**Brushless AC servo motor with holding brake and tachogenerator**

**Who needs it**
- Builders of machine tools and large robots, for one heavy axis driven by a toothed belt or coupling. The axis must follow its drive closely and must not drop when power fails.

**What it must do**
- 58 Nm continuously at 3000 rpm, 140 Nm for one second, 4500 rpm at most, both ways.
- Carry 1500 N of belt pull at the middle of the shaft end. Bearings last 20,000 h at 3000 rpm.
- Hold at least 70 Nm with the power off. Brake wear can be checked on the machine without taking the motor apart.
- No torque steps that show at slow feed.

**What it connects to**
- Drive in the cabinet: rated 360 V, on a 600 V link, 66 A lasting, 140 A for one second. It expects a three-phase tachogenerator signal of 13.3 mV/rpm and three rotor position signals on 15 V. The machine measures its own position.
- 24 V DC and 3 x 380 V mains are at hand. There is no coolant circuit.
- Plugs: size 3 with M58 x 2 for power, M23 with 12 poles for signals.
- Flange FF215: spigot 180 j6 x 4, four 14 mm holes on 215 mm for M12.
- Shaft end 32 k6 x 58, key 10 x 8, centre thread M12.

**Room and mass**
- At most 800 mm behind the flange face, 200 mm above the axis and 100 mm below it.
- At most 70 kg, with a lifting point for a hoist.

**Environment**
- Workshop air from -10 to 40 °C, with dust and splashed coolant; IP54.

**Volume and cost**
- 400 a year.
- Works cost at most EUR 3,000, including tooling written off over three years.

---

**What the axis asks of the motor**

58 Nm at 3000 rpm (314 rad/s) is 18.2 kW. The drive gives 140 A for the 140 Nm peak, so the motor needs at least 1.0 Nm/A. The shaft height limits the diameter, so torque has to come from length and magnet strength.

**Decisions**

1. **Samarium-cobalt magnets on the rotor surface.** Tiles 3.8 mm thick face a magnetic gap of 1.2 mm: 0.8 clear and 0.4 of glass tape. The simple sum is 1.12 T x 3.8 / 5.0 = 0.85 T. I count on 0.70 T for torque, after heat, slots and leakage, and size the iron for 0.8 T. Ferrite has a remanence of about 0.4 T, so the core would grow from 190 to at least 190 x 0.70 / 0.4 = 332 mm. The motor would then reach 862 mm behind the flange, over the 800 allowed.

2. **Six poles, 36 slots, 36 turns a phase.** With two phases carrying current, 2 x 36 x 0.70 T x 0.19 m x 0.11 m = 1.05 Nm/A.
   - 58 Nm takes 55 A of the drive's 66 A.
   - 140 A gives 147 Nm, or 140 Nm after 5% for saturation.
   - The winding gives 330 V at 3000 rpm and 495 V at 4500 rpm, below the 600 V link.

3. **Short, staggered tiles.** Each pole has 25 tiles 7.55 mm long, with an insulating glue line between rows to keep eddy currents small. Each row lies 0.4° past the one before, so the 25 rows spread over one slot pitch of 10° and smooth the torque. The slots stay straight, which keeps liners and winding simple. At 4500 rpm a 10.8 g tile pulls with 0.0108 x 0.052 x 471² = 125 N, or 0.4 MPa on its glue. The glass tape is the second hold.

4. **A blower behind the motor, on its axis.** I estimate 1050 W of loss at the rated point. A bare body 0.5 m long has about 0.38 m² of surface; at 12 W/m²K it would run 230 K above the air. Without coolant, that leaves forced air. A 160 mm wheel standing upright on top would reach 95 + 160 = 255 mm above the axis, over the 200 allowed. Lying flat there, it would blow onto one side only. Behind the motor it feeds all four corners of the square. The air runs between the housing's fins and leaves behind the front flange. An estimated 34 l/s warms by about 27 K. The blower has its own motor, so cooling continues at standstill.

5. **Brake and front bearing in a stage ahead of the motor.** At the rear, the brake would lie under the air cover, out of a feeler gauge's reach. In front, one capped 16 mm hole in the stage leads to its gap. The locating bearing, a 6208, sits in front of the brake, 50 mm behind the belt.
   - Load: 1500 x 445 / 395 = 1.69 kN, or 1.78 kN with the rotor's weight.
   - Life: (30.7 / 1.78)³ million turns, about 28,000 h at 3000 rpm.
   - A bearing behind the brake, in the front shield, would carry 2.1 kN and last about 17,000 h, below the target.

   The rear 6206 slides in its seat against a wave spring and lets the shaft grow.

6. **One shaft of 42CrMo4.** The keyway leaves 27 mm of the 32 mm end. There, 140 Nm gives 36 MPa of shear and the belt at most 23 MPa of bending, before notch effects. Trebled for the notches, they combine to √(69² + 3 x 108²) = 199 MPa; 42CrMo4 bears about 300 in fatigue. The tail narrows to 20 mm for the tachogenerator.

7. **Stator iron shrunk into an aluminium housing.** The iron is 170.25 mm in a 170.00 bore. The grip falls by 0.0019 mm per kelvin, so 0.1 is left at 100 °C. Even 1 MPa of grip holds π x 0.17 x 0.19 m² x 1 MPa x 0.12 x 0.085 m = 1,035 Nm. A step in front of the stack and a ring behind it are the axial stops.

8. **Four M8 tie rods through the frame.** Screws at each joint would need threads in every casting; rods clamp three joints at once. 16 Nm on the nuts gives 16 / (0.2 x 0.008) = 10 kN a rod.
   - At -10 °C the aluminium's shrinkage takes 3.4 kN. With 6 kN left after bedding, friction holds 4 x 6 kN x 0.12 x 0.088 m = 250 Nm against 140.
   - At 100 °C each rod carries 19 kN, or 520 MPa in the thread, so the rods are 42CrMo4. The washers then press 139 MPa on the A356, which would yield as cast: the castings must be ordered as T6, and their creep worked out.

   A dowel clocks each joint.

9. **Feedback on the tail.** A brushless tachogenerator gives speed. Three Hall latches, 40° apart, read a six-pole track; with three pole pairs that is 120 electrical degrees. The tachogenerator's stator turns in slots for timing. The latches aren't in the model yet.

10. **Leads inside the frame.** The power connector stands over the rear coil ends, so the phase leads rise straight into it. Brake and signal leads run in a channel behind the stator iron and end in keyed plugs. The blower has its own terminal box and mains entry. There are no hoses.

11. **Two eye bolts on one side.** On the rear one alone, 153 mm behind the middle of the iron, the motor would hang nose down. The second stands on a boss of the stage, high enough to keep its thread out of the brake's room.
   - The weight lies about 150 mm ahead of the rear eye and 237 mm behind the front one. Of 60 kg they carry 37 and 23 kg.
   - The hook must be at least 240 mm above the rings. The sling's legs then lean 45° at most and pull 43 and 33 kg; an M8 eye may take about 95 kg at that slant.
   - A ring that stands across the sling would be bent, so shims under the collars turn both in line with the motor's axis.

**Making 400 a year within the cost aim**

- **Stage, both shields, blower housing, inlet cap:** A356, sand cast, then machined. Five die-casting tools at an assumed EUR 40,000 each would add about EUR 170 to each of 1,200 motors. Sand casting asks for draft and 2 mm of stock on machined faces. Grey iron would cost mass.
- **Stator housing:** extruded 6063-T6, bored and milled. Fins and lead channel come from one die.
- **Laminations:** stamped M400-50A, 304,000 a year. The 100 mm rotor sheet comes out of the stator's 110 mm bore, so one strip serves both.
- **Jacket and air cover:** 1 mm DC01, laser cut, rolled and welded.
- **Guard, retainer and Hall screen:** laser-cut DC01.
- **Shaft and balance rings:** turned; the shaft's seats are ground.
- **Feedback cover:** spun 3003. **Terminal box and lid:** milled 6061.
- **Rods:** cut and threaded. **Flat gaskets:** die cut. **Slot liners and wedges:** bought ready folded from 0.5 mm laminate of aramid and polyester, class F. PET would cost less, but is commonly rated for about 130 °C, 25 K short of the 155 °C at which the thermistors trip.
- **Stator ring:** bent from spring steel wire. **Stator key:** cut from C45 rod. **Hall board:** etched FR4. **Plates, label and gasket spacers:** laser cut.
- **Bought:** bearings, brake, tachogenerator, blower, connectors, magnets, seals and fasteners.

**Order of assembly**

1. Slide the jacket over the housing, fit the signal connector and lay the leads in the open channel.
2. Bond, line, wind and impregnate the stator. Drop it into the housing at 130 °C and spring in the ring.
3. Fit the front shield and draw the brake's plug through it.
4. Build the rotor, tape it and balance it with half keys. Add the brake's rear shim and the rear bearing, then guide the rotor in on mandrels.
5. Fit the brake and its front shim, then press on the stage with its bearing while the shaft's tail stands on an anvil. Fit the circlip.
6. Fit the rear shield, rods, shaft seal and feedback, then the power connector and feedback cover.
7. Fit the air cover, blower, inlet cap and guard. Gauge the brake's gap, then cap the hole. Screw in both eye bolts on their shims.

For service, the blower end comes off with four nuts and leaves the tie rods tight.

**Against the brief**

- 58 Nm at 3000 rpm: current and voltage met, at 55 A and 330 V. Temperature to be tested; I estimate 116 °C in the winding, good to about 10 K.
- 140 Nm for a second: not yet met. The sum gives just 140 Nm at 140 A, with nothing to spare, and leaves out the drag of iron, bearings and seal. So the iron and magnets must grow before release: 200 mm would give 147 Nm, and 348 V at 3000 rpm.
- 4500 rpm: voltage met, at 495 V warm and an estimated 520 V cold.
- Belt pull and 20,000 h: rating life met, at 28,000 h. Grease life: met up to 85 °C. A common polyurea grease would last an estimated 23,000 h at 80 °C, but a bearing may run at 85 °C. Halved for every 15 K, that leaves 23,000 / 2^(5/15) = about 18,000 h. Both bearings are therefore ordered with a grease that its maker rates for 20,000 h at 3000 rpm and 85 °C, and the heat run must show that neither gets hotter.
- Holding torque: 80 Nm rated against 70, but a permanent-magnet brake weakens with heat, so its maker must confirm 70 Nm warm. Wear check from outside: met, through the 16 mm hole.
- Smooth slow feed: to be tested.
- Tachogenerator signal: met, 13.3 mV/rpm. Position signals: open until the Hall board carries its latches. Plugs: met, M58 x 2 and M23 with 12 poles. Flange: met, 180 j6 x 4 and four 14 mm holes on 215 mm. Shaft end: met, 32 k6 x 58, key 10 x 8, M12.
- Length behind the flange: met, 720 mm. Above the axis: met, 165 mm. Below: met, 98 of 100 mm, if the foundry holds the flange's raw edge within 2 mm.
- Mass: met, rated 56.7 kg. My sum of the pieces is nearer 60 kg, so the first motor must be weighed.
- Lifting point: met, by two eye bolts with at most 43 kg on either.
- IP54: to be tested.
- -10 to 40 °C: frame joints met by the sum, if the castings don't creep under the washers; heat run to be done.
- EUR 3,000: not costed; parts, labour and tooling must be summed before release. Sand castings, the extruded housing and shared lamination strip serve it.

**A weak spot that stays open**

- The tie rods end 37 mm behind the mounting flange, in line with its holes. M12 x 25 hexagon screws go in and reach 14 mm into the machine; longer ones need studs and nuts. The buyer must still say whether 14 mm of thread is enough.

design.py (build123d, millimetres) builds the pieces and their assembly, and ends with product, the parts list, where each made piece names the folder of its shop programs. Its other words: bodies: what moves as one, the first standing still; joins: how the copies of a body hold; joints: a tree, each at 0 in the pose drawn; cables: drawn only; order: each copy with the way it comes from, and how far; show: about six seconds of the product at work; stands: false if it is held, hung or bolted down; mounted: what a wall, door or bench holds; part_of: the larger machine; carries: the load of its use; yearly: how many are made in a year; spec: the ratings, loads, sizes and flows of such a product; drives: what moves each axis; tolerances: datums, sizes and fits that matter, by piece. Part 1 of 3:

FILE: design.py
"""Fan-cooled brushless servo motor, shaft height 100, with holding brake and tachogenerator. One shaft runs through; the flanged front stage carries its locating bearing and houses the brake."""

import functools
import math

from build123d import *


# Pieces on the motor's axis are built along their own z, with +y up. Names that end in _X are places along the motor, from its own flange face.

# Cross-section and standard faces
SIDE = 190
BEVEL = 19
BLEND = 13.5
AXIS_HEIGHT = 98
SPIGOT_D, SPIGOT_H = 180, 4  # IM B5 flange FF215
BOLT_R, BOLT_HOLE = 107.5, 14  # IM B5 flange FF215
END_D, END_L = 32, 58  # shaft end DIN 748
SPIGOT_J6, END_K6 = 0.002, 0.01  # ISO 286: the middle of each band, over the nominal size
END_KEY, END_KEY_Z = (10, 8, 50), -29  # DIN 6885 A: width, height, length; its middle from the shoulder
FLANGE_RECESS = 2  # the face inside the spigot and the seal lie behind the shoulder, so that a pulley runs clear
CORNERS = (45, 135, 225, 315)
SIXTHS = (30, 90, 150, 210, 270, 330)

# Shop sizes
STOCK = 2  # left on castings for machining
DRAFT, POCKET_DRAFT = 1, 1.5
LEAD_IN = 0.8
PLAY, SPIGOT_PLAY = 0.04, 0.12  # on the diameter of a small and a large pilot
GRIP = 0.015  # on a bearing seat's diameter
KEY_GRIP = 0.03  # off a keyway's width, P9
SHRINK = 0.06  # on the diameter of the rotor's seat
STATOR_SHRINK = 0.25
CLEAR = {2.5: 2.9, 3: 3.4, 4: 4.5, 5: 5.5, 6: 6.6, 8: 9}
PITCH = {2.5: 0.45, 3: 0.5, 4: 0.7, 5: 0.8, 6: 1, 8: 1.25, 12: 1.75}
CORD, GROOVE_W, GROOVE_DEPTH = 2, 2.7, 1.5  # O-rings
DOWEL_D, DOWEL_L, DOWEL_IN, DOWEL_GRIP = 5, 14, 9, 0.012  # ISO 8734 m6, pressed into the shields
DOWEL_SEAT, DOWEL_PILOT = (DOWEL_D, DOWEL_IN + 1), (DOWEL_D - 0.2, DOWEL_IN + 2)  # reamed and drilled: diameter, depth
DOWEL_SOCKET = (DOWEL_D + 0.1, DOWEL_L - DOWEL_IN + 1)  # blind like the seat, so that no dowel can walk out
DOWEL_AT, STAGE_DOWEL_AT = (38.5, -88.6), (58, -84)  # outside the O-rings
GASKET_T, GASKET_FITTED = 1.5, 1.2  # terminal box
SEAT_GASKET_T, SEAT_GASKET_FITTED = 2, 1.6  # connectors

# Bearings: bore, outside, width
FRONT_BEARING, REAR_BEARING = (40, 80, 18), (30, 62, 16)  # clearance C3, for their tight seats on a warm shaft
STAGE_SEAL = (40, 62, 7)
FRONT_CLIP, REAR_CLIP = (37.5, 1.75, 6), (28.6, 1.5, 5)  # DIN 471: groove, thickness, lug
WAVE_OD, WAVE_ID, WAVE_T, WAVE_HIGH = 61.6, 52.3, 0.7, 2.8

# Front stage
STAGE_L = 70
OUTPUT_FLANGE_T, OUTPUT_FLANGE_GROW, OUTPUT_FLANGE_BLEND = 11, 3, 1.2
STAGE_FLANGE_T, NUT_SEAT_R, NUT_SEAT_STOCK = 9, 95.5, 1.5  # the rear flange's corners are turned flat for the washers
BARREL_R = 93
RIDGE_W = 5
SPIGOT_BORE_R = 82
STAGE_WALL, STAGE_HUB_R, STAGE_ROOM_R, STAGE_RIB = 10, 55.5, 82.5, 8
FRONT_BEARING_X = -58
STAGE_HUB_X = FRONT_BEARING_X + FRONT_BEARING[2]
RETAINER_DRAW = 0.2  # the outer ring stands proud of the hub, so that the retainer clamps even the narrowest bearing
HUB_FACE_X = STAGE_HUB_X - RETAINER_DRAW
REGISTER_DEPTH, REGISTER_RING_R = 4.1, 86.5
PLUG_X, PLUG_D, PLUG_PITCH, PLUG_SEAT, PLUG_PORT_DEPTH = -56, 18, 1.5, 92.5, 16
PLUG_COLLAR_D, PLUG_BOSS_D, PLUG_RING_T = 23, 29, 1.5
GREASE_X, GREASE_D, GREASE_ROOM_R = -60, 5, 35
ACCESS_X, ACCESS_ANGLE, ACCESS_D, ACCESS_SEAT, ACCESS_DEPTH = -32.5, 68, 16, 92.2, 13
RED_CAP_D = 20
STAGE_EYE_X, STAGE_EYE_SEAT, STAGE_EYE_BOSS_D = -35, 105, 24  # high enough to keep the thread out of the brake's room
RETAINER_OD, RETAINER_ID, RETAINER_T, RETAINER_SCREW_R = 114, 70, 2, 49

# Front shield
SHIELD_L, SHIELD_CORNER_T, SHIELD_CONE_END, NECK_R, BRIDGE_W = 42, 18, 37, 94, 16
SHIELD_FLANGE_T, SKIRT_WALL, CORNER_RIB, CORNER_RIB_AT = 17, 3.5, 4, 13
SHIELD_WALL, SHIELD_HUB_R, SHIELD_HUB_X, SHIELD_ROOM_R, SHIELD_RIB = 12, 46, 24, 79, 14
SHIELD_SPIGOT_H, SHIELD_RING_R = 4, 91  # both shields
DOWEL_BOSS_D, DOWEL_BOSS_X = 11.6, 28
BRAKE_LEAD_R, BRAKE_LEAD_D = 70, 12  # the brake's plug passes this hole

# Rods
ROD_D, TIE_ROD_X, TIE_ROD_THREAD, ROD_THREAD = 8, (-22, 378), 13, 18
BLOWER_ROD_X = (TIE_ROD_X[1], 648)  # it seats on the tie rod's end, inside the coupling nut
ROD_KEY, ROD_KEY_DEPTH, ROD_PILOT_D, ROD_PILOT_DEPTH = 4, 4, 4.1, 6  # hexagon socket in the rear end of each rod
ROD_WASHER, COUPLING_NUT_H = (8.4, 16, 1.6), 24  # ISO 7089, DIN 6334

# Holding brake
BRAKE_X, BRAKE_PILOT_D, BRAKE_FLANGE_D, BRAKE_FLANGE_T, BRAKE_SCREW_R = 6, 72, 150, 6, 69
BRAKE_D, BRAKE_L, BRAKE_GAP, ARMATURE_T, HUB_FLANGE_T = 126, 32, 0.4, 5.6, 4
BRAKE_BORE, BRAKE_HUB_D, BRAKE_SOCKET_ANGLE = 42, 54, 130
BRAKE_KEY, BRAKE_KEY_X = (12, 8, 32), -16
SHIM_T, SHIM_W = 1, 5  # DIN 988, a pack at each end of the hub; changing leaves over sets the gap, and their sum leaves no play at the circlip

# Stator
STACK_X, STACK_L, LAMINATION_T = 104, 190, 0.5
LAMINATIONS = round(STACK_L / LAMINATION_T)
STATOR_D, STATOR_BORE = 170, 110
SLOTS, POLES, COIL_PITCH, TURNS = 36, 6, 5, 6
SLOT_STEP = 360 / SLOTS
SLOT_TOP, SLOT_CENTRE, SLOT_R, SLOT_MOUTH = 56.2, 69.8, 3.8, 2.5
STATOR_KEY_D, MARK_R, MARK_ANGLE = 3, 1.55, 270
SNAP_W, SNAP_T, SNAP_DEPTH, SNAP_GAP = 2.5, 2, 0.8, 18  # ring behind the stack: width, thickness, groove, opening in degrees
SNAP_FLOOR = STATOR_D / 2 + SNAP_DEPTH
LINER_T, CUFF, WEDGE_CENTRE, WEDGE_LEG = 0.5, 3, 58.1, 3.5
HEAD_GAP, HEAD_LEVEL, HEAD_R = 3, 10, (74, 81)

# Winding. Each phase is the same ring of six coils, wound to and fro, and lies two slots (60 electrical degrees) past the one before.
# The ring is opened between two coils: one end goes to the power pin, the other to the star. W and U run down from their pins, and V runs up;
# so the voltages lie at U 0, V 120 and W 240, and U-V-W turns the shaft clockwise, seen from its end.
PHASES, FIRST_COIL = "WVU", -10
PIN_END, STAR_END = {"W": 100, "V": 70, "U": 80}, {"W": 110, "V": 60, "U": 90}
# U's latch lies 30 electrical degrees past the middle of its belt, V's 120 after it and W's 120 before it.
HALL_ANGLES = {phase: (PIN_END["U"] + STAR_END["U"]) / 2 + (30 + 120 * k) / (POLES / 2) for k, phase in ((0, "U"), (1, "V"), (-1, "W"))}
BEAD, BEAD_ANGLES, THERMISTOR_SOCKET = (9, 3, 2.5), {"W": 135, "V": 145, "U": 125}, (76, 160)  # one bead on an end turn of each phase; radius and angle of their socket

# Rotor
CORE_D, CORE_BORE, CORE_HOLE_D, CORE_HOLE_R = 100, 50, 16, 37
TAB_W, TAB_H = 8, 2.5
MAGNET_T, MAGNET_ARC, MAGNET_ROWS, BANDAGE_T = 3.8, 50, 25, 0.4  # short tiles keep their eddy currents small
MAGNET_GLUE = 0.05  # class F epoxy with spacer beads, which insulates each row from the next
MAGNET_L = STACK_L / MAGNET_ROWS - MAGNET_GLUE
BALANCE_D, BALANCE_T = 98, 8
SHAFT_COLLAR_D, SHAFT_NECK_D, SHAFT_TAIL_D = 56, 38, 20
SHAFT_TAIL_X, SHAFT_END_X = 358, 399.5
TACH_KEY, TACH_KEY_X = (6, 6, 20), 376
KEYWAY_DEPTH = {6: 3.5, 10: 5, 12: 5}  # DIN 6885, by the key's width
HUB_KEYWAY_DEPTH = {6: 2.8, 10: 3.3, 12: 3.3}
END_THREAD, TAIL_THREAD = (12, 28), (8, 19)  # DIN 332 D: size, depth

# Stator housing and sheet covers
REAR_X = 340
HOUSING_L = REAR_X - SHIELD_L
SHEET_T, SHEET_PLAY, SHEET_END_GAP, STEP_PLAY = 1, 0.15, 0.3, 0.3
SEAM_GAP = 0.2  # the weld fills it
JACKET_BREAK = 0.3  # on the edges that a hand meets: the jacket's front end, at the air outlets, and its two round holes
HOUSING_R = SIDE / 2 - SHEET_T - SHEET_PLAY
PAD_R = SIDE / 2 - SHEET_T - 0.05  # the top flat, on which the connectors clamp the jacket
JACKET_PLAY, PAD_STOCK, PAD_LEAD_IN, SEAM_RELIEF = 0.7, 0.65, 0.5, (6, 0.6)  # the other flats stand clear, and a groove passes the weld
FREE_PAD_R = SIDE / 2 - SHEET_T - JACKET_PLAY
PADS = {90: PAD_R, 0: FREE_PAD_R, 180: FREE_PAD_R, 270: FREE_PAD_R}  # all four are milled
GASKET_SEAT = SIDE / 2 - SEAT_GASKET_FITTED  # the connectors seat on the jacket, which limits their gaskets' squeeze
HOUSING_FRONT_BORE, PROFILE_BORE = 168, 165
PAD_W, FIN_T, FINS = 90, 3, ((5.8, 116), (15.5, 112))  # fins: offset from the diagonal, tip
DUCT_ANGLE, DUCT_W, DUCT_R = 108, 14, 89  # lead channel behind the stator iron
LEAD_WINDOW_X, LEAD_WINDOW = 310, (28, 58)
EARTH_AT = (272, 24)
PEG_X, PEG_Y, PEG_D, PEG_T = 324, -25, 19, 2.5
LABEL_X, LABEL_Y, LABEL = 81, 39, (74, 29, 0.2)

# Rear shield and feedback
RIM_L, RIM_WALL = 24, 5
REAR_TUBE_L, REAR_ROOM_R, REAR_FLOOR = 39, 75, 21.5
REAR_RECESS_R, REAR_RECESS_DEPTH, REAR_HUB_R = 79, 7, 40
REAR_BEARING_X, REAR_SHOULDER_D = 338, 52
ROD_WEB = 16  # crosses each corner and carries the rod's washer
LEAD_HOLE_R, LEAD_SLOT = 66, (19, 11)  # the plugs pass it
EYE_X, EYE_SEAT, EYE_SEAT_D = 352, 94.5, 21
EYE_SHIM = (8.4, 20, 0.3)  # leaves are added or left off until the ring lies along the motor; half a turn takes 0.63
COVER_SCREW_X = 371
TACH_X, TACH_FLANGE_D, TACH_FLANGE_T, TACH_D, TACH_L = 360, 116, 4, 92, 28
TACH_SCREW_R, TACH_SCREWS, TACH_DRUM_D, TRACK_D, TACH_SOCKET_ANGLE = 52, (30, 150, 270), 50, 44, 75
TAIL_WASHER = (8.4, 23, 4)
BOARD_D, BOARD_HOLE, BOARD_T, BOARD_SCREW_R, STANDOFF_L = 92, 28, 1.6, 40, 12
HALL_R, SOCKET_R, SCREEN_T, SCREEN_HOLE = 19, 35, 1, 46
POLE_PITCH, SOCKET_W, SOCKET_H, PLUG_IN, PLUG_H = 2.5, 5.75, 7, 5, 7.8  # the keyed plugs inside the motor
BOARD_X = TACH_X + TACH_L + SCREEN_T + STANDOFF_L
CUP_T, CUP_L, CUP_R, CUP_END_R, CUP_FLANGE_D = 2, 76, 71, 62, 186
CUP_RING_R, CUP_SCREW_R, CUP_SCREWS = 79, 87, (15, 75, 135, 195, 255, 315)

# Blower
BLOWER_X, BLOWER_L, BLOWER_PARTING, BLOWER_GROW = 489, 143, 63, 1.7
AIR_COVER_X = REAR_X + RIM_L
BLOWER_WALL, BLOWER_STEP, WEB_T, WEB_R, SPOKE_W = 7, 6, 6, 50, 24
FAN_SEAT, FAN_D, FAN_SCREW_R, FAN_LEAD_HOLE = 68, 72, 29, 16
WHEEL_D, WHEEL_EYE_R, WHEEL_Z, BLADES = 160, 59, (17, 68), 7
INLET_X, INLET_L, INLET_EDGE = BLOWER_X + BLOWER_L, 13, 4
INLET_SPIGOT_D, INLET_SPIGOT_H, INLET_WALL, NOZZLE_R, NOZZLE_L = 184, 3, 5, 52, 9
INLET_ROOM_R, INLET_POCKET_D, NUT_POCKET_DEPTH = 86, 19, 8
GUARD_D, GUARD_SCREW_R, GUARD_SLOTS, GUARD_SLOT_W = 156, 71, (14.5, 23.5, 32.5, 41.5, 50.5), 6
GUARD_T, GUARD_SPOKE = 3, 8
RATING_PLATE_X, RATING_PLATE = 616, (26, 78)
ARROW_PLATE_X, ARROW_PLATE = 590, (18, 56)
PLATE_T, RIVET_D, RIVET_INSET = 0.6, 2.5, 4.5

# Blower's terminal box
BOX_X, BOX_L, BOX_W, BOX_H, BOX_CORNER = 523, 66, 82, 33, 4
BOX_WALL, BOX_FLOOR_T, BOX_POST, BOX_ROOM_R = 5, 4, 10, 6
SPACER_D, SPACER_BORE = 7, 4.3
BOX_PAD, BOX_PAD_HEIGHT, BOX_SCREWS = (58, 74), 97.5, (36, 58)
LID_T, LID_CHAMFER, LID_SCREWS, LID_RECESS_R, LID_RECESS_DEPTH = 6, 1, (56, 72), 5.5, 3
ENTRY_D, ENTRY_PITCH, ENTRY_Z = 16, 1.5, 19  # cable entry M16 x 1.5
ENTRY_PLUG_L = 6.5
GROMMET_AT, GROMMET_D, GROMMET_CLEAR_D = (-16, 0), 12, 15
STRIP_X, BOX_EARTH_AT = 3, (7, 30)

# Terminal strip
TERMINAL_STRIP_POLES = 6  # poles
TERMINAL_STRIP_PITCH = 8  # pitch
TERMINAL_STRIP_L = 47  # length
TERMINAL_STRIP_W = 16.5  # width, along the wires
TERMINAL_STRIP_H = 13  # height
TERMINAL_STRIP_HOLE = 2.7  # fixing hole between poles
TERMINAL_STRIP_TUBE = 4.4  # brass tube diameter
TERMINAL_STRIP_BORE = 2.8  # wire hole
TERMINAL_STRIP_SCREW = 2.5  # clamp screw thread
TERMINAL_STRIP_HEAD = 4.0  # clamp screw's head, slotted, held in its shaft
TERMINAL_STRIP_SY = 4.2  # screws from the middle, along the wires
STRIP_WIRE_Z, STRIP_SEAT = 3.4, 6.4

# Connectors
POWER_X, POWER_SIDE, POWER_H, POWER_SCREWS = 286.5, 90, 30, 75
POWER_AXIS, POWER_BARREL_D, HOOD_STEP_Y, HOOD_T = 39, 62, -10, 3  # a coupling nut of 76 clears the jacket
POWER_BACK_Y, POWER_COLLAR_Y, POWER_FRONT, POWER_GROOVE = 36, -49, -52, 2
POWER_THREAD_D, POWER_MOUTH_Y, POWER_INSERT_Y, POWER_PIN_Y, POWER_PIN_R = 58, -76, -62, -35, 12  # size 3 plug, M58 x 2
POWER_RELIEF, POWER_RELIEF_DEPTH = (6, 8), 0.8  # groove between the shell's plain band and its thread
POWER_WINDOW, POWER_SEAT, POWER_ROOM = 86, 88, (77, 62)
SIGNAL_X, SIGNAL_Y, SIGNAL_BLOCK, SIGNAL_AXIS = 223, -28, (26, 20, 28), 15.5
SIGNAL_STEM_D, SIGNAL_STEM_PITCH, SIGNAL_GASKET_D = 12, 1.5, 19


def polar(r, angle):
    return r * math.cos(math.radians(angle)), r * math.sin(math.radians(angle))


def circle_of(r, angles):
    return [polar(r, a) for a in angles]


def grid_of(sizes):
    return [(i * sizes[0] / 2, j * sizes[1] / 2) for i, j in ((1, 1), (-1, 1), (-1, -1), (1, -1))]


def slope(length, angle=DRAFT):
    return length * math.tan(math.radians(angle))


def square(grow=0.0, z=0.0):
    """The motor's bevelled square, larger all round by grow."""
    with BuildSketch(Plane.XY.offset(z)) as sketch:
        Rectangle(SIDE + 2 * grow, SIDE + 2 * grow)
        chamfer(sketch.vertices(), BEVEL + grow * (2 - math.sqrt(2)))
        fillet(sketch.vertices(), BLEND + grow)
    return sketch.sketch


def half_section(points, plane=Plane.XZ):
    """A face through (r, z) points, to revolve; a third number rounds that corner."""
    with BuildSketch(plane) as sketch:
        with BuildLine():
            Polyline(*[p[:2] for p in points], close=True)
        make_face()
        for p in points:
            if len(p) > 2:
                fillet(sketch.vertices().sort_by_distance((*p[:2], 0))[0], p[2])
    return sketch.sketch


def beyond(contour, z):
    """All that lies between a turned contour and the plane z, to revolve and cut away."""
    return half_section([*contour, (contour[-1][0], z), (contour[0][0], z)])


def annulus(inner, outer, z=0.0):
    with BuildSketch(Plane.XY.offset(z)) as sketch:
        Circle(outer)
        Circle(inner, mode=Mode.SUBTRACT)
    return sketch.sketch


def groove(r, z):
    return annulus(r - GROOVE_W / 2, r + GROOVE_W / 2, z)


def radial(angle, r, z, across=0.0):
    """A plane that looks outward from the axis, with its x along the axis."""
    out = Vector(*polar(1, angle))
    return Plane(out * r + Vector(*polar(across, angle + 90), z), x_dir=(0, 0, 1), z_dir=out)


def facing_front(z):
    return Plane((0, 0, z), x_dir=(1, 0, 0), z_dir=(0, 0, -1))


def tap_depths(d, engaged, pitch=None):
    """How deep the tap and the full drill go for a screw that reaches so far in."""
    pitch = pitch or PITCH[d]
    return engaged + 1.6 * pitch, engaged + 3.3 * pitch


@functools.cache
def tapped(d, engaged, pitch=None):
    """A blind tapped hole from z = 0 downward, with the drill's point."""
    thread, drilled = tap_depths(d, engaged, pitch)
    core = (d - (pitch or PITCH[d])) / 2
    with BuildPart() as hole:
        revolve(half_section([(0, 1), (d / 2, 1), (d / 2, -thread), (core, -thread), (core, -drilled), (0, -drilled - slope(core, 20))]), Axis.Z)
    return hole.part


def drilled_hole(d, depth):
    """A blind hole from z = 0 downward, with the drill's point."""
    with BuildPart() as hole:
        revolve(half_section([(0, 1), (d / 2, 1), (d / 2, -depth), (0, -depth - slope(d / 2, 20))]), Axis.Z)
    return hole.part


def dowel_seat():
    with BuildPart() as hole:
        add(drilled_hole(*DOWEL_PILOT))
        Cylinder(DOWEL_SEAT[0] / 2, DOWEL_SEAT[1], align=(Align.CENTER, Align.CENTER, Align.MAX))
    return hole.part


def keyway(key, shaft_d, z):
    """The floor of a closed keyway on the +x side of a shaft."""
    with BuildSketch(radial(0, shaft_d / 2 - KEYWAY_DEPTH[key[0]], z)) as sketch:
        SlotOverall(key[2], key[0] - KEY_GRIP)
    return sketch.sketch


def keyed_bore(d, key, z):
    with BuildSketch(Plane.XY.offset(z)) as sketch:
        Circle(d / 2)
        Rectangle(d / 2 + HUB_KEYWAY_DEPTH[key[0]], key[0], align=(Align.MIN, Align.CENTER))
    return sketch.sketch


def ribbed_room(inner, outer, rib, z, boss_d=0):
    """Six cast pockets between a hub and its wall."""
    with BuildSketch(Plane.XY.offset(z)) as sketch:
        Circle(outer)
        Circle(inner, mode=Mode.SUBTRACT)
        with PolarLocations(outer / 2, len(SIXTHS), SIXTHS[0]):
            Rectangle(outer + 2, rib, mode=Mode.SUBTRACT)
        if boss_d:
            with Locations((0, outer + 2.5)):
                Circle(boss_d / 2, mode=Mode.SUBTRACT)
        fillet([v for v in sketch.vertices() if abs(v.Y) > 0.01], 4)
    return sketch.sketch


def drafted(sketch, z, angle=DRAFT):
    """A sketch carried to the height z, narrowing on its way."""
    start = sketch.faces()[0].center().Z
    with BuildPart() as part:
        for face in sketch.faces():
            solid = Solid.extrude(face, (0, 0, z - start))
            add(solid.draft(solid.faces().filter_by(Plane.XY, reverse=True), Plane((0, 0, start), z_dir=(0, 0, z - start)), angle))
    return part.part


def flange_face(z, spigot_d):
    """The turned outside of a B5 flange whose face lies at z."""
    r = spigot_d / 2
    return [(r - LEAD_IN, z - SPIGOT_H), (r, z - SPIGOT_H + LEAD_IN), (r, z), (130, z)]


# ---------------------------------------------------------------- front stage

STAGE_SEAT_R, SEAL_SEAT_R = FRONT_BEARING[1] / 2, STAGE_SEAL[1] / 2
SEAL_X = FLANGE_RECESS - STAGE_L
STAGE_FRONT = flange_face(-STAGE_L, SPIGOT_D + SPIGOT_J6)
STAGE_FRONT_BORE = [(SPIGOT_BORE_R, -STAGE_L - SPIGOT_H), (SPIGOT_BORE_R, SEAL_X), (SEAL_SEAT_R + LEAD_IN, SEAL_X), (SEAL_SEAT_R - 1, SEAL_X + LEAD_IN + 1)]
REGISTER_R = (SPIGOT_D - PLAY + SPIGOT_PLAY) / 2
STAGE_REAR_BORE = [(REGISTER_R + LEAD_IN, 0), (REGISTER_R, -LEAD_IN), (REGISTER_R, -REGISTER_DEPTH), (STAGE_ROOM_R, -REGISTER_DEPTH), (STAGE_ROOM_R, HUB_FACE_X),
                   (STAGE_SEAT_R + LEAD_IN, HUB_FACE_X), (STAGE_SEAT_R, HUB_FACE_X - LEAD_IN), (STAGE_SEAT_R, FRONT_BEARING_X), (GREASE_ROOM_R, FRONT_BEARING_X),
                   (GREASE_ROOM_R, SEAL_X + STAGE_SEAL[2]), (SEAL_SEAT_R, SEAL_X + STAGE_SEAL[2]), (SEAL_SEAT_R, SEAL_X - 1)]
STAGE_WAIST = (OUTPUT_FLANGE_T - STAGE_L, -STAGE_FLANGE_T - NUT_SEAT_STOCK)
STAGE_TOP = -STAGE_L - STOCK
GREASE_DEPTH = PLUG_SEAT - GREASE_ROOM_R + 1
RETAINER_SCREW_IN = 8


def stage_waist():
    """The barrel between the two flanges, with its ridges and the bosses of the plug and the eye bolt."""
    front, rear = STAGE_WAIST
    with BuildPart() as waist:
        revolve(half_section([(0, front), (BARREL_R + 3.5, front), (BARREL_R, front + 0.5, 3), (BARREL_R, rear - 1.2), (BARREL_R + 1.2, rear), (0, rear)]), Axis.Z)
        with BuildSketch(Plane.XY.offset(front)):
            RectangleRounded(SIDE - 0.4, RIDGE_W, 1.5)
        extrude(amount=rear - front)
        with BuildSketch(radial(90, BARREL_R - 4, PLUG_X)):
            Circle(PLUG_BOSS_D / 2)
        extrude(amount=6.5)
        with BuildSketch(radial(180, BARREL_R - 4, STAGE_EYE_X)):
            Circle(STAGE_EYE_BOSS_D / 2)
        extrude(amount=STAGE_EYE_SEAT + STOCK - BARREL_R + 4)
    return waist.part


def stage_casting(waist):
    front, rear = STAGE_WAIST
    bore, seat, step, hub = SEAL_SEAT_R - STOCK - 0.5, STAGE_SEAT_R - STOCK, FRONT_BEARING_X + STOCK, STAGE_HUB_X + STOCK
    with BuildPart() as casting:
        extrude(square(OUTPUT_FLANGE_GROW, STAGE_TOP), amount=front - STAGE_TOP, taper=DRAFT)
        fillet(casting.edges().group_by(Axis.Z)[-1], OUTPUT_FLANGE_BLEND)
        extrude(square(0, rear), amount=STOCK - rear, taper=DRAFT)
        add(waist)
        revolve(half_section([(SPIGOT_BORE_R - STOCK - 0.2, STAGE_TOP), (SPIGOT_BORE_R - STOCK, STAGE_TOP - SPIGOT_H), (SPIGOT_D / 2 + STOCK, STAGE_TOP - SPIGOT_H), (SPIGOT_D / 2 + STOCK + 0.2, STAGE_TOP)]), Axis.Z)
        revolve(half_section([(0, STAGE_TOP), (bore, STAGE_TOP), (bore + 0.5, step), (seat - 0.5, step), (seat, hub), (STAGE_ROOM_R + 0.3, hub), (STAGE_ROOM_R + 1.4, STOCK), (0, STOCK)]), Axis.Z, mode=Mode.SUBTRACT)
        room = ribbed_room(STAGE_HUB_R, STAGE_ROOM_R - 0.5, STAGE_RIB, hub, PLUG_BOSS_D)
        add(drafted(room, STAGE_WALL - STAGE_L, POCKET_DRAFT), mode=Mode.SUBTRACT)
    return casting.part


def make_stage_housing():
    with BuildPart() as housing:
        add(stage_casting(stage_waist()))
        revolve(beyond([(0, STAGE_FRONT_BORE[-1][1]), *STAGE_FRONT_BORE[::-1], *STAGE_FRONT], -100), Axis.Z, mode=Mode.SUBTRACT)
        revolve(beyond([(130, 0), *STAGE_REAR_BORE, (0, SEAL_X - 1)], 20), Axis.Z, mode=Mode.SUBTRACT)
        extrude(annulus(NUT_SEAT_R, 130, -STAGE_FLANGE_T), amount=-2 * NUT_SEAT_STOCK, mode=Mode.SUBTRACT)
        extrude(groove(REGISTER_RING_R, -REGISTER_DEPTH), amount=REGISTER_DEPTH - SPIGOT_H - GROOVE_DEPTH, mode=Mode.SUBTRACT)
        with Locations(facing_front(-STAGE_L)), Locations(*circle_of(BOLT_R, CORNERS)):
            Hole(BOLT_HOLE / 2, OUTPUT_FLANGE_T + 1)
        with Locations(*circle_of(BOLT_R, CORNERS)):
            Hole(CLEAR[ROD_D] / 2, STAGE_FLANGE_T + 1)
        with Locations(STAGE_DOWEL_AT):
            add(drilled_hole(*DOWEL_SOCKET), mode=Mode.SUBTRACT)
        with Locations((0, 0, HUB_FACE_X)), Locations(*circle_of(RETAINER_SCREW_R, SIXTHS)):
            add(tapped(5, RETAINER_SCREW_IN), mode=Mode.SUBTRACT)
        # filler for the grease that the seal's lip runs in, with a passage to the room between seal and bearing
        with Locations(radial(90, PLUG_SEAT, PLUG_X)):
            Cylinder(PLUG_COLLAR_D / 2 + 0.5, 6, align=(Align.CENTER, Align.CENTER, Align.MIN), mode=Mode.SUBTRACT)
            Hole(PLUG_D / 2, PLUG_PORT_DEPTH - 3)
            Hole((PLUG_D - PLUG_PITCH) / 2, PLUG_PORT_DEPTH)
        with Locations(radial(90, PLUG_SEAT, GREASE_X)):
            add(drilled_hole(GREASE_D, GREASE_DEPTH), mode=Mode.SUBTRACT)
        # way for a feeler gauge to the brake's gap
        with Locations(radial(ACCESS_ANGLE, ACCESS_SEAT, ACCESS_X)):
            Cylinder(RED_CAP_D / 2 + 0.5, 3, align=(Align.CENTER, Align.CENTER, Align.MIN), mode=Mode.SUBTRACT)
            Hole(ACCESS_D / 2, ACCESS_DEPTH)
        with Locations(radial(180, STAGE_EYE_SEAT, STAGE_EYE_X)):
            Cylinder(STAGE_EYE_BOSS_D / 2 + 1, 2 * STOCK, align=(Align.CENTER, Align.CENTER, Align.MIN), mode=Mode.SUBTRACT)
            add(tapped(8, EYE_IN), mode=Mode.SUBTRACT)
    return housing.part


def make_retainer():
    with BuildPart() as retainer:
        extrude(annulus(RETAINER_ID / 2, RETAINER_OD / 2), amount=RETAINER_T)
        with Locations(*circle_of(RETAINER_SCREW_R, SIXTHS)):
            Hole(CLEAR[5] / 2)
    return retainer.part


# ---------------------------------------------------------------- front shield

SHIELD_FRONT = flange_face(0, SPIGOT_D - PLAY)
SHIELD_FRONT_BORE = [(SPIGOT_BORE_R, -SPIGOT_H), (SPIGOT_BORE_R, BRAKE_X), (BRAKE_PILOT_D / 2 + 0.5, BRAKE_X), (BRAKE_PILOT_D / 2, BRAKE_X + 0.5), (BRAKE_PILOT_D / 2, SHIELD_HUB_X + 1)]
SHIELD_END = SHIELD_L + SHIELD_SPIGOT_H
SHIELD_SPIGOT_R = (HOUSING_FRONT_BORE - SPIGOT_PLAY) / 2
SHIELD_REAR = [(SHIELD_SPIGOT_R - LEAD_IN, SHIELD_END), (SHIELD_SPIGOT_R, SHIELD_END - LEAD_IN), (SHIELD_SPIGOT_R, SHIELD_L), (106, SHIELD_L)]
BRAKE_SCREW_IN = 10


def front_shield_casting():
    top, end, bore = -STOCK, SHIELD_L + STOCK, BRAKE_PILOT_D / 2 - STOCK - 1
    corner_r = (SIDE - BEVEL) / math.sqrt(2)
    fall = (SHIELD_CONE_END - SHIELD_CORNER_T) / (corner_r - NECK_R)
    with BuildPart() as casting:
        extrude(square(0.3, top), amount=end - top, taper=DRAFT)
        # the cone behind the flange throws the cooling air outward; a bridge crosses it in the middle of each side
        with BuildPart(mode=Mode.INTERSECT):
            revolve(half_section([(0, top), (130, top), (130, SHIELD_CORNER_T - fall * (130 - corner_r)), (NECK_R + 0.2, SHIELD_CONE_END), (NECK_R, end), (0, end)]), Axis.Z)
            with BuildSketch(Plane.XY.offset(SHIELD_CORNER_T)):
                Rectangle(SIDE + 10, BRIDGE_W + 2)
                Rectangle(BRIDGE_W + 2, SIDE + 10)
            extrude(amount=end - SHIELD_CORNER_T, taper=2)
        with BuildSketch(Plane.XY.offset(end), mode=Mode.PRIVATE) as pockets:  # each corner is open behind the flange, with a rib on both sides of the rod
            add(square(-SKIRT_WALL))
            Circle(NECK_R + 0.6, mode=Mode.SUBTRACT)
            Rectangle(SIDE, PAD_W, mode=Mode.SUBTRACT)
            Rectangle(PAD_W, SIDE, mode=Mode.SUBTRACT)
            fillet(pockets.vertices().filter_by(lambda v: min(abs(v.X), abs(v.Y)) < PAD_W / 2 + 1), 3)
        add(drafted(pockets.sketch, SHIELD_FLANGE_T), mode=Mode.SUBTRACT)
        with BuildSketch(Plane.XY.offset(SHIELD_FLANGE_T)):
            with PolarLocations(NECK_R, len(CORNERS), CORNERS[0]), Locations((0, CORNER_RIB_AT), (0, -CORNER_RIB_AT)):
                SlotOverall(4 * CORNER_RIB, CORNER_RIB + 1)
        extrude(amount=SHIELD_CONE_END - SHIELD_FLANGE_T - 4, taper=POCKET_DRAFT)
        with BuildSketch(Plane.XY.offset(DOWEL_BOSS_X)), Locations(DOWEL_AT):
            Circle(DOWEL_BOSS_D / 2)
        extrude(amount=end - DOWEL_BOSS_X, taper=DRAFT)
        revolve(half_section([(SPIGOT_BORE_R - STOCK - 0.2, top), (SPIGOT_BORE_R - STOCK, top - SPIGOT_H), (SPIGOT_D / 2 + STOCK, top - SPIGOT_H), (SPIGOT_D / 2 + STOCK + 0.2, top)]), Axis.Z)
        with BuildSketch(Plane.XY.offset(end)):
            Circle(SHIELD_SPIGOT_R + STOCK)
        extrude(amount=SHIELD_SPIGOT_H, taper=2)
        revolve(half_section([(0, top), (bore, top), (bore + 1, SHIELD_HUB_X), (SHIELD_ROOM_R - 0.6, SHIELD_HUB_X), (SHIELD_ROOM_R + 0.1, SHIELD_END + STOCK), (0, SHIELD_END + STOCK)]), Axis.Z, mode=Mode.SUBTRACT)
        room = ribbed_room(SHIELD_HUB_R, SHIELD_ROOM_R - 1.5, SHIELD_RIB, SHIELD_HUB_X)
        add(drafted(room, SHIELD_WALL, POCKET_DRAFT), mode=Mode.SUBTRACT)
    return casting.part


def make_front_shield():
    """Carries the brake on its front, and throws the cooling air outward."""
    with BuildPart() as shield:
        add(front_shield_casting())
        revolve(beyond([(0, SHIELD_HUB_X + 1), *SHIELD_FRONT_BORE[::-1], *SHIELD_FRONT], -20), Axis.Z, mode=Mode.SUBTRACT)
        revolve(beyond([(0, SHIELD_END), *SHIELD_REAR], 70), Axis.Z, mode=Mode.SUBTRACT)
        extrude(groove(SHIELD_RING_R, SHIELD_L), amount=-GROOVE_DEPTH, mode=Mode.SUBTRACT)
        with Locations(*circle_of(BOLT_R, CORNERS)):
            Hole(CLEAR[ROD_D] / 2)
        with Locations(Location((*DOWEL_AT, SHIELD_L)), Pos(*STAGE_DOWEL_AT) * Location(facing_front(0))):
            add(dowel_seat(), mode=Mode.SUBTRACT)
        with Locations(facing_front(BRAKE_X)), Locations(*circle_of(BRAKE_SCREW_R, SIXTHS)):
            add(tapped(6, BRAKE_SCREW_IN), mode=Mode.SUBTRACT)
        with Locations(Pos(*polar(BRAKE_LEAD_R, DUCT_ANGLE)) * Location(facing_front(BRAKE_X))):
            CounterSinkHole(BRAKE_LEAD_D / 2, BRAKE_LEAD_D / 2 + LEAD_IN, SHIELD_WALL - BRAKE_X + 1, 90)
    return shield.part


def make_rod(ends):
    length = ends[1] - ends[0]
    with BuildPart() as rod:
        Cylinder(ROD_D / 2, length, align=(Align.CENTER, Align.CENTER, Align.MIN))
        chamfer(rod.edges().filter_by(GeomType.CIRCLE), LEAD_IN)
        with Locations((0, 0, length)):
            Hole(ROD_PILOT_D / 2, ROD_PILOT_DEPTH)
        extrude(hexagon(ROD_KEY, length), amount=-ROD_KEY_DEPTH, mode=Mode.SUBTRACT)
    return rod.part


def make_tie_rod():
    return make_rod(TIE_ROD_X)


def make_blower_rod():
    return make_rod(BLOWER_ROD_X)


# ---------------------------------------------------------------- stator

SLOT_LEAN = SLOT_STEP / 2  # the teeth have parallel flanks
LINER_PLAY = 0.02


def flank(inset, at):
    """Half the slot's width at this distance from the axis."""
    return (SLOT_R - inset) / math.cos(math.radians(SLOT_LEAN)) - slope(SLOT_CENTRE - at, SLOT_LEAN)


def slot_section(inset, top):
    """A round-bottomed slot on the +x axis."""
    dx, dy = polar(SLOT_R - inset, 90 + SLOT_LEAN)
    with BuildSketch() as sketch:
        with BuildLine():
            Polyline((SLOT_CENTRE + dx, dy), (top, flank(inset, top)), (top, -flank(inset, top)), (SLOT_CENTRE + dx, -dy))
            ThreePointArc((SLOT_CENTRE + dx, -dy), (SLOT_CENTRE + SLOT_R - inset, 0), (SLOT_CENTRE + dx, dy))
        make_face()
    return sketch.sketch


def slot_punch():
    with BuildSketch() as sketch:
        add(slot_section(0, SLOT_TOP))
        with Locations((SLOT_TOP, 0)):
            Rectangle(5, SLOT_MOUTH)
    return sketch.sketch


def make_stator_lamination():
    with BuildPart() as lamination:
        with BuildSketch():
            Circle((STATOR_D + STATOR_SHRINK) / 2)
            Circle(STATOR_BORE / 2, mode=Mode.SUBTRACT)
            with PolarLocations(0, SLOTS):
                add(slot_punch(), mode=Mode.SUBTRACT)
            with Locations(polar(STATOR_D / 2, MARK_ANGLE)):  # stacking mark, and seat of the key
                Circle(MARK_R, mode=Mode.SUBTRACT)
        extrude(amount=LAMINATION_T)
    return lamination.part


def make_stator_key():
    """Clocks the stator while it is dropped into the hot housing; the shrink fit carries the torque."""
    with BuildPart() as key:
        Cylinder(STATOR_KEY_D / 2, STACK_L, align=(Align.CENTER, Align.CENTER, Align.MIN))
    return key.part


def make_stator_ring():
    """Holds the stack against its shoulder; it closes far enough to pass over the coil ends, and its opening leaves the lead channel free."""
    inner, outer = SNAP_FLOOR - SNAP_W, SNAP_FLOOR
    with BuildPart() as ring:
        revolve(half_section([(inner, 0), (outer, 0), (outer, SNAP_T), (inner, SNAP_T)]), Axis.Z, 360 - SNAP_GAP)
    return ring.part


LINER_TOP = SLOT_TOP + 0.05
LINED = LINER_T + 2 * LINER_PLAY  # from the iron to what lies inside the liner
WEDGE_R = SLOT_R - LINED - (SLOT_CENTRE - WEDGE_CENTRE) * math.sin(math.radians(SLOT_LEAN))


def wedge_section(r, leg):
    """A round top toward the slot's mouth, and two legs that follow the flanks."""
    (dx, dy), (lx, ly) = polar(r, 90 + SLOT_LEAN), polar(leg, SLOT_LEAN)
    x = WEDGE_CENTRE + dx
    with BuildSketch() as sketch:
        with BuildLine():
            Polyline((x, dy), (x + lx, dy + ly), (x + lx, -dy - ly), (x, -dy))
            ThreePointArc((x, -dy), (WEDGE_CENTRE - r, 0), (x, dy))
        make_face()
    return sketch.sketch


def make_slot_liner():
    with BuildPart() as liner:
        with BuildSketch():
            add(slot_section(LINER_PLAY, LINER_TOP))
            add(slot_section(LINER_PLAY + LINER_T, LINER_TOP - 1), mode=Mode.SUBTRACT)
        extrude(amount=STACK_L + 2 * CUFF)
    return liner.part


def make_slot_wedge():
    """A U that lies inside the liner and laps it, so that the way from wire to iron is 5 long."""
    with BuildPart() as wedge:
        with BuildSketch():
            add(wedge_section(WEDGE_R, WEDGE_LEG))
            add(wedge_section(WEDGE_R - LINER_T, WEDGE_LEG + 1), mode=Mode.SUBTRACT)
        extrude(amount=STACK_L + 2 * CUFF)
    return wedge.part


COIL_L = STACK_L + 2 * HEAD_GAP + 4 * HEAD_LEVEL


def make_coil():
    """Six turns of six wires. The three phases are the same coil, each shifted by one level, so that their ends cross in three planes."""
    span, high, wide, middle = COIL_PITCH * SLOT_STEP, HEAD_LEVEL - 0.3, SLOT_R - LINED + 0.1, sum(HEAD_R) / 2
    with BuildPart() as coil:
        with BuildSketch():
            with PolarLocations(0, 2, 0, 2 * span):
                add(slot_section(LINED, WEDGE_CENTRE + WEDGE_LEG))
                add(wedge_section(WEDGE_R - LINER_T - LINER_PLAY, WEDGE_LEG + 1))
        extrude(amount=COIL_L)
        with BuildSketch(Plane.XY, Plane.XY.offset(COIL_L - high)):
            with BuildLine():
                CenterArc((0, 0), middle, 0, span)
            trace(line_width=HEAD_R[1] - HEAD_R[0])
            with PolarLocations((SLOT_CENTRE - 1 + middle) / 2, 2, 0, 2 * span):
                Rectangle(middle - SLOT_CENTRE + 1, 2 * wide)
            with Locations(*circle_of(middle, (0, span))):
                Circle((HEAD_R[1] - HEAD_R[0]) / 2)
        extrude(amount=high)
    return coil.part


def housing_profile(bore):
    """The extrusion: a tube with a flat on each side, and in each corner fins that guide a tie rod."""
    with BuildSketch() as profile:
        Circle(FREE_PAD_R - 0.1)
        Rectangle(2 * (PAD_R + PAD_STOCK), PAD_W)
        Rectangle(PAD_W, 2 * (PAD_R + PAD_STOCK))
        with Locations((0, SEAM_RELIEF[1] - FREE_PAD_R)):
            RectangleRounded(SEAM_RELIEF[0], 5, 0.5, align=(Align.CENTER, Align.MAX), mode=Mode.SUBTRACT)
        with PolarLocations(0, len(CORNERS), CORNERS[0]):
            for offset, tip in FINS:
                with Locations((0, offset), (0, -offset)):
                    RectangleRounded(2 * tip, FIN_T, 1)
        Circle(bore / 2, mode=Mode.SUBTRACT)
        with PolarLocations(bore / 2, 1, MARK_ANGLE):  # groove for the stator's key
            SlotCenterToCenter(STATOR_D - bore, STATOR_KEY_D + 0.15, mode=Mode.SUBTRACT)
        with BuildSketch(mode=Mode.SUBTRACT):
            with PolarLocations(DUCT_R - 6, 1, DUCT_ANGLE):
                Rectangle(14, DUCT_W)
            Circle(DUCT_R, mode=Mode.INTERSECT)
    return profile.sketch


HOUSING_BORE = [(STATOR_D / 2 + LEAD_IN, HOUSING_L), (STATOR_D / 2, HOUSING_L - LEAD_IN), (STATOR_D / 2, STACK_X - SHIELD_L), (HOUSING_FRONT_BORE / 2, STACK_X - SHIELD_L), (HOUSING_FRONT_BORE / 2, LEAD_IN), (HOUSING_FRONT_BORE / 2 + LEAD_IN, 0)]
SNAP_GROOVE = (STACK_X + STACK_L - SHIELD_L, STACK_X + STACK_L - SHIELD_L + SNAP_T + 0.1)
POWER_SCREW_IN, EARTH_SCREW_IN, PEG_IN = 7.5, 6.5, 6
PEG_SEAT, PEG_SEAT_D, SIGNAL_HOLE = SIDE / 2 - PEG_T, PEG_D + 1, SIGNAL_GASKET_D + 1


def make_stator_housing():
    def top(x, y):
        return radial(90, GASKET_SEAT, x - SHIELD_L, -y)

    with BuildPart() as housing:
        extrude(housing_profile(PROFILE_BORE), amount=HOUSING_L)
        revolve(half_section([(0, HOUSING_L), *HOUSING_BORE, (0, 0)]), Axis.Z, mode=Mode.SUBTRACT)
        extrude(annulus(STATOR_D / 2 - 1, SNAP_FLOOR, SNAP_GROOVE[0]), amount=SNAP_GROOVE[1] - SNAP_GROOVE[0], mode=Mode.SUBTRACT)
        for angle, r in PADS.items():  # the flats, with a lead-in for the jacket
            flat = half_section([(r, -1), (r, HOUSING_L - PAD_LEAD_IN), (r - PAD_LEAD_IN - 1, HOUSING_L + 1), (r + 3, HOUSING_L + 1), (r + 3, -1)], Plane.XZ.rotated((0, 0, angle)))
            extrude(flat, amount=PAD_W / 2 + 1, both=True, mode=Mode.SUBTRACT)
        with Locations(Location((*DOWEL_AT, HOUSING_L)), Pos(*DOWEL_AT) * Location(facing_front(0))):
            add(drilled_hole(*DOWEL_SOCKET), mode=Mode.SUBTRACT)
        with BuildSketch(top(POWER_X, 0)):  # seats of the two gaskets
            Rectangle(POWER_SEAT, SIDE)
            with Locations((SIGNAL_X - POWER_X, SIGNAL_Y)):
                Circle(SIGNAL_HOLE / 2)
        extrude(amount=1, mode=Mode.SUBTRACT)
        with BuildSketch(top(LEAD_WINDOW_X, 0)):
            RectangleRounded(*LEAD_WINDOW, 6)
        extrude(amount=-20, mode=Mode.SUBTRACT)
        with Locations(*[top(POWER_X + x, y) for x, y in grid_of((POWER_SCREWS, POWER_SCREWS))]):
            add(tapped(5, POWER_SCREW_IN), mode=Mode.SUBTRACT)
        with Locations(top(*EARTH_AT)):
            add(tapped(6, EARTH_SCREW_IN), mode=Mode.SUBTRACT)
        with Locations(top(SIGNAL_X, SIGNAL_Y)):
            Hole(SIGNAL_STEM_D / 2, 20)
        with Locations(radial(180, PEG_SEAT, PEG_X - SHIELD_L, -PEG_Y)):
            Cylinder(PEG_SEAT_D / 2, PEG_T, align=(Align.CENTER, Align.CENTER, Align.MIN), mode=Mode.SUBTRACT)
            add(tapped(6, PEG_IN), mode=Mode.SUBTRACT)
    return housing.part


def sleeve(length):
    """A rolled sheet sleeve with its welded seam underneath."""
    with BuildPart() as part:
        with BuildSketch():
            add(square())
            add(square(-SHEET_T), mode=Mode.SUBTRACT)
            with Locations((0, -SIDE / 2)):
                Rectangle(SEAM_GAP, 4 * SHEET_T, mode=Mode.SUBTRACT)
        extrude(amount=length)
    return part.part


JACKET_L = HOUSING_L - SHEET_END_GAP
JACKET_HOLES = ((radial(90, SIDE / 2, SIGNAL_X - SHIELD_L, -SIGNAL_Y), SIGNAL_HOLE), (radial(180, SIDE / 2, PEG_X - SHIELD_L, -PEG_Y), PEG_SEAT_D))
AIR_COVER_L = BLOWER_X - AIR_COVER_X


def make_jacket():
    with BuildPart() as jacket:
        add(sleeve(JACKET_L))
        chamfer(jacket.edges().group_by(Axis.Z)[0].filter_by(lambda e: e.length > 2 * SHEET_T), JACKET_BREAK)
        with BuildSketch(radial(90, SIDE / 2, POWER_X - SHIELD_L)):
            RectangleRounded(POWER_WINDOW, POWER_WINDOW, 3)
        extrude(amount=-2 * SHEET_T, mode=Mode.SUBTRACT)
        for seat, d in JACKET_HOLES:
            with Locations(seat):
                CounterSinkHole(d / 2, d / 2 + JACKET_BREAK, 2 * SHEET_T, 90)
    return jacket.part


def make_label():
    with BuildPart() as label:
        with BuildSketch():
            RectangleRounded(*LABEL[:2], 1)
        extrude(amount=LABEL[2])
    return label.part


# ---------------------------------------------------------------- rotor

END_R, CORE_SEAT_R = (END_D + END_K6) / 2, (CORE_BORE + SHRINK) / 2
FRONT_JOURNAL_R, REAR_JOURNAL_R = (FRONT_BEARING[0] + GRIP) / 2, (REAR_BEARING[0] + GRIP) / 2
COLLAR_END_X, CORE_END_X = STACK_X - BALANCE_T, STACK_X + STACK_L + BALANCE_T + 2
SHAFT_TIP_X, BRAKE_HUB_X = -STAGE_L - END_L, (STAGE_HUB_X + SHIM_T, BRAKE_X - SHIM_T)
SHAFT_FRONT = [(END_R - 1, SHAFT_TIP_X), (END_R, SHAFT_TIP_X + 1), (END_R, -STAGE_L), (FRONT_JOURNAL_R - 0.7, -STAGE_L), (FRONT_JOURNAL_R, 1.8 - STAGE_L), (FRONT_JOURNAL_R, BRAKE_HUB_X[0] + 1),
               (BRAKE_BORE / 2, BRAKE_HUB_X[0] + 3), (BRAKE_BORE / 2, BRAKE_X), (SHAFT_COLLAR_D / 2, BRAKE_X), (SHAFT_COLLAR_D / 2, COLLAR_END_X)]
SHAFT_REAR = [(SHAFT_TAIL_D / 2 - LEAD_IN, SHAFT_END_X), (SHAFT_TAIL_D / 2, SHAFT_END_X - LEAD_IN), (SHAFT_TAIL_D / 2, SHAFT_TAIL_X), (REAR_JOURNAL_R - 0.5, SHAFT_TAIL_X), (REAR_JOURNAL_R, SHAFT_TAIL_X - 0.5),
              (REAR_JOURNAL_R, REAR_BEARING_X), (SHAFT_NECK_D / 2, REAR_BEARING_X), (SHAFT_NECK_D / 2, CORE_END_X), (CORE_SEAT_R - 0.6, CORE_END_X), (CORE_SEAT_R, CORE_END_X - 2), (CORE_SEAT_R, COLLAR_END_X)]
CLIP_GROOVES = [(FRONT_CLIP[0], FRONT_BEARING_X - FRONT_CLIP[1] - 0.1, FRONT_CLIP[1] + 0.1), (REAR_CLIP[0], REAR_BEARING_X + REAR_BEARING[2], REAR_CLIP[1] + 0.1)]  # diameter, start, width
SHAFT_KEYS = [(END_KEY, END_D, END_KEY_Z - STAGE_L), (BRAKE_KEY, BRAKE_BORE, BRAKE_KEY_X), (TACH_KEY, SHAFT_TAIL_D, TACH_KEY_X)]
TAB_WAY_W, TAB_WAY_FLOOR, TAB_WAY_X = TAB_W + 0.2, CORE_BORE / 2 - TAB_H - 0.3, (STACK_X - TAB_W / 2 - 1, CORE_END_X + TAB_W)


def centre_cone(d):
    """The 60 degree mouth of a tapped centre hole, from z = 0 downward."""
    return [(0, 0), (0.55 * d, 0), (0, -0.55 * d * math.sqrt(3))]

def make_shaft():
    with BuildPart() as shaft:
        revolve(half_section([(0, SHAFT_TIP_X), *SHAFT_FRONT, *SHAFT_REAR[::-1], (0, SHAFT_END_X)]), Axis.Z)
        for d, start, width in CLIP_GROOVES:
            extrude(annulus(d / 2, d / 2 + 3, start), amount=width, mode=Mode.SUBTRACT)
        for key, d, z in SHAFT_KEYS:
            extrude(keyway(key, d, z), amount=key[1], mode=Mode.SUBTRACT)
        with BuildSketch(radial(0, TAB_WAY_FLOOR, sum(TAB_WAY_X) / 2)):  # the laminations' tabs run in this groove
            SlotOverall(TAB_WAY_X[1] - TAB_WAY_X[0], TAB_WAY_W)
        extrude(amount=2 * TAB_H, mode=Mode.SUBTRACT)
        with Locations(facing_front(SHAFT_TIP_X)):
            add(tapped(*END_THREAD), mode=Mode.SUBTRACT)
        with Locations((0, 0, SHAFT_END_X)):
            add(tapped(*TAIL_THREAD), mode=Mode.SUBTRACT)
        revolve(half_section([(r, SHAFT_TIP_X - z) for r, z in centre_cone(END_THREAD[0])]), Axis.Z, mode=Mode.SUBTRACT)
        revolve(half_section([(r, SHAFT_END_X + z) for r, z in centre_cone(TAIL_THREAD[0])]), Axis.Z, mode=Mode.SUBTRACT)
    return shaft.part


def make_rotor_lamination():
    with BuildPart() as lamination:
        with BuildSketch():
            Circle(CORE_D / 2)
            Circle(CORE_BORE / 2, mode=Mode.SUBTRACT)
            with Locations((CORE_BORE / 2, 0)):
                RectangleRounded(2 * TAB_H, TAB_W, 0.5)
            with PolarLocations(CORE_HOLE_R, POLES, 180 / POLES):  # under the middle of each pole, where little flux runs
                Circle(CORE_HOLE_D / 2, mode=Mode.SUBTRACT)
        extrude(amount=LAMINATION_T)
    return lamination.part


BALANCE_OUTSIDE = [(BALANCE_D / 2 - 0.5, BALANCE_T), (BALANCE_D / 2, BALANCE_T - 0.5), (BALANCE_D / 2, 0)]
BALANCE_BORE = [(CORE_BORE / 2 + LEAD_IN, BALANCE_T), (CORE_BORE / 2, BALANCE_T - LEAD_IN), (CORE_BORE / 2, LEAD_IN), (CORE_BORE / 2 + LEAD_IN, 0)]


def make_balance_ring():
    with BuildPart() as ring:
        revolve(half_section([*BALANCE_OUTSIDE, *BALANCE_BORE[::-1]]), Axis.Z)
    return ring.part


def make_magnet():
    r = CORE_D / 2
    with BuildPart() as magnet:
        revolve(half_section([(r, 0), (r + MAGNET_T, 0), (r + MAGNET_T, MAGNET_L), (r, MAGNET_L)]), Axis.Z, MAGNET_ARC)
    return magnet.part


def make_ring(inner_d, outer_d, length):
    with BuildPart() as ring:
        extrude(annulus(inner_d / 2, outer_d / 2), amount=length)
    return ring.part


# ---------------------------------------------------------------- rear shield and feedback

REAR_SEAT_R = REAR_BEARING[1] / 2 + 0.01  # the outer ring slides
REAR_HUB_Z = REAR_BEARING_X - REAR_X
REAR_SHOULDER_Z = REAR_HUB_Z + REAR_BEARING[2] + WAVE_HIGH
REAR_SPIGOT_R = (STATOR_D - SPIGOT_PLAY) / 2
TACH_Z = TACH_X - REAR_X
REAR_FRONT = [(REAR_SPIGOT_R - LEAD_IN, -SHIELD_SPIGOT_H), (REAR_SPIGOT_R, LEAD_IN - SHIELD_SPIGOT_H), (REAR_SPIGOT_R, 0), (130, 0)]
REAR_FRONT_BORE = [(REAR_HUB_R + 4, REAR_HUB_Z), (REAR_SEAT_R + LEAD_IN, REAR_HUB_Z), (REAR_SEAT_R, REAR_HUB_Z + LEAD_IN), (REAR_SEAT_R, REAR_SHOULDER_Z), (REAR_SHOULDER_D / 2, REAR_SHOULDER_Z), (REAR_SHOULDER_D / 2, REAR_FLOOR + 1)]
REAR_BACK = [(HOUSING_R - LEAD_IN, REAR_TUBE_L), (HOUSING_R, REAR_TUBE_L - LEAD_IN), (HOUSING_R, RIM_L), (130, RIM_L)]
REAR_BACK_BORE = [(TACH_FLANGE_D / 2 + 0.5, REAR_FLOOR), (TACH_FLANGE_D / 2, REAR_FLOOR - 0.5), (TACH_FLANGE_D / 2, TACH_Z), (REAR_SHOULDER_D / 2 - 1, TACH_Z)]
EYE_IN, COVER_SCREW_IN, CUP_SCREW_IN = 13, 9.5, 8
REAR_RECESS = [(REAR_HUB_R + 0.1, -STOCK), (REAR_HUB_R + 0.4, REAR_RECESS_DEPTH, 4), (REAR_RECESS_R - 0.3, REAR_RECESS_DEPTH, 4), (REAR_RECESS_R, -STOCK)]
NOTCH_W = 12


def rear_shield_casting():
    top, back, end, bore = -STOCK, RIM_L + STOCK, REAR_TUBE_L + STOCK, REAR_SHOULDER_D / 2 - STOCK - 1
    lip = top - SHIELD_SPIGOT_H
    with BuildPart() as casting:
        extrude(square(0.3, top), amount=back - top, taper=DRAFT)
        with BuildSketch(Plane.XY.offset(back), mode=Mode.PRIVATE) as windows:  # cooling air passes on both sides of each rod's web
            add(square(0.7 - RIM_WALL))
            Circle(HOUSING_R + 1, mode=Mode.SUBTRACT)
            with PolarLocations(BOLT_R, len(CORNERS), CORNERS[0]):
                Rectangle(2 * ROD_WEB, ROD_WEB, mode=Mode.SUBTRACT)
            Rectangle(SIDE, PAD_W, mode=Mode.SUBTRACT)
            Rectangle(PAD_W, SIDE, mode=Mode.SUBTRACT)
            fillet(windows.vertices().filter_by(lambda v: min(abs(v.X), abs(v.Y)) < PAD_W / 2 + 1 or abs(abs(v.X) - abs(v.Y)) < ROD_WEB / math.sqrt(2) + 0.01), 2.5)
        add(drafted(windows.sketch, top, POCKET_DRAFT), mode=Mode.SUBTRACT)
        revolve(half_section([(0, top), (0, REAR_HUB_Z - STOCK), (REAR_HUB_R, REAR_HUB_Z - STOCK), (REAR_HUB_R + 0.1, top)]), Axis.Z)
        revolve(half_section([(REAR_RECESS_R, top), (REAR_RECESS_R + 0.1, lip), (REAR_SPIGOT_R + STOCK, lip), (REAR_SPIGOT_R + STOCK + 0.2, top)]), Axis.Z)
        revolve(half_section([(0, back), (HOUSING_R + 0.9, back), (HOUSING_R + 0.6, end), (0, end)]), Axis.Z)
        revolve(half_section(REAR_RECESS), Axis.Z, mode=Mode.SUBTRACT)
        revolve(half_section([(0, lip), (bore + 0.1, lip), (bore, top), (bore + 0.7, REAR_FLOOR), (REAR_ROOM_R - 0.5, REAR_FLOOR, 3), (REAR_ROOM_R, end), (0, end)]), Axis.Z, mode=Mode.SUBTRACT)
    return casting.part
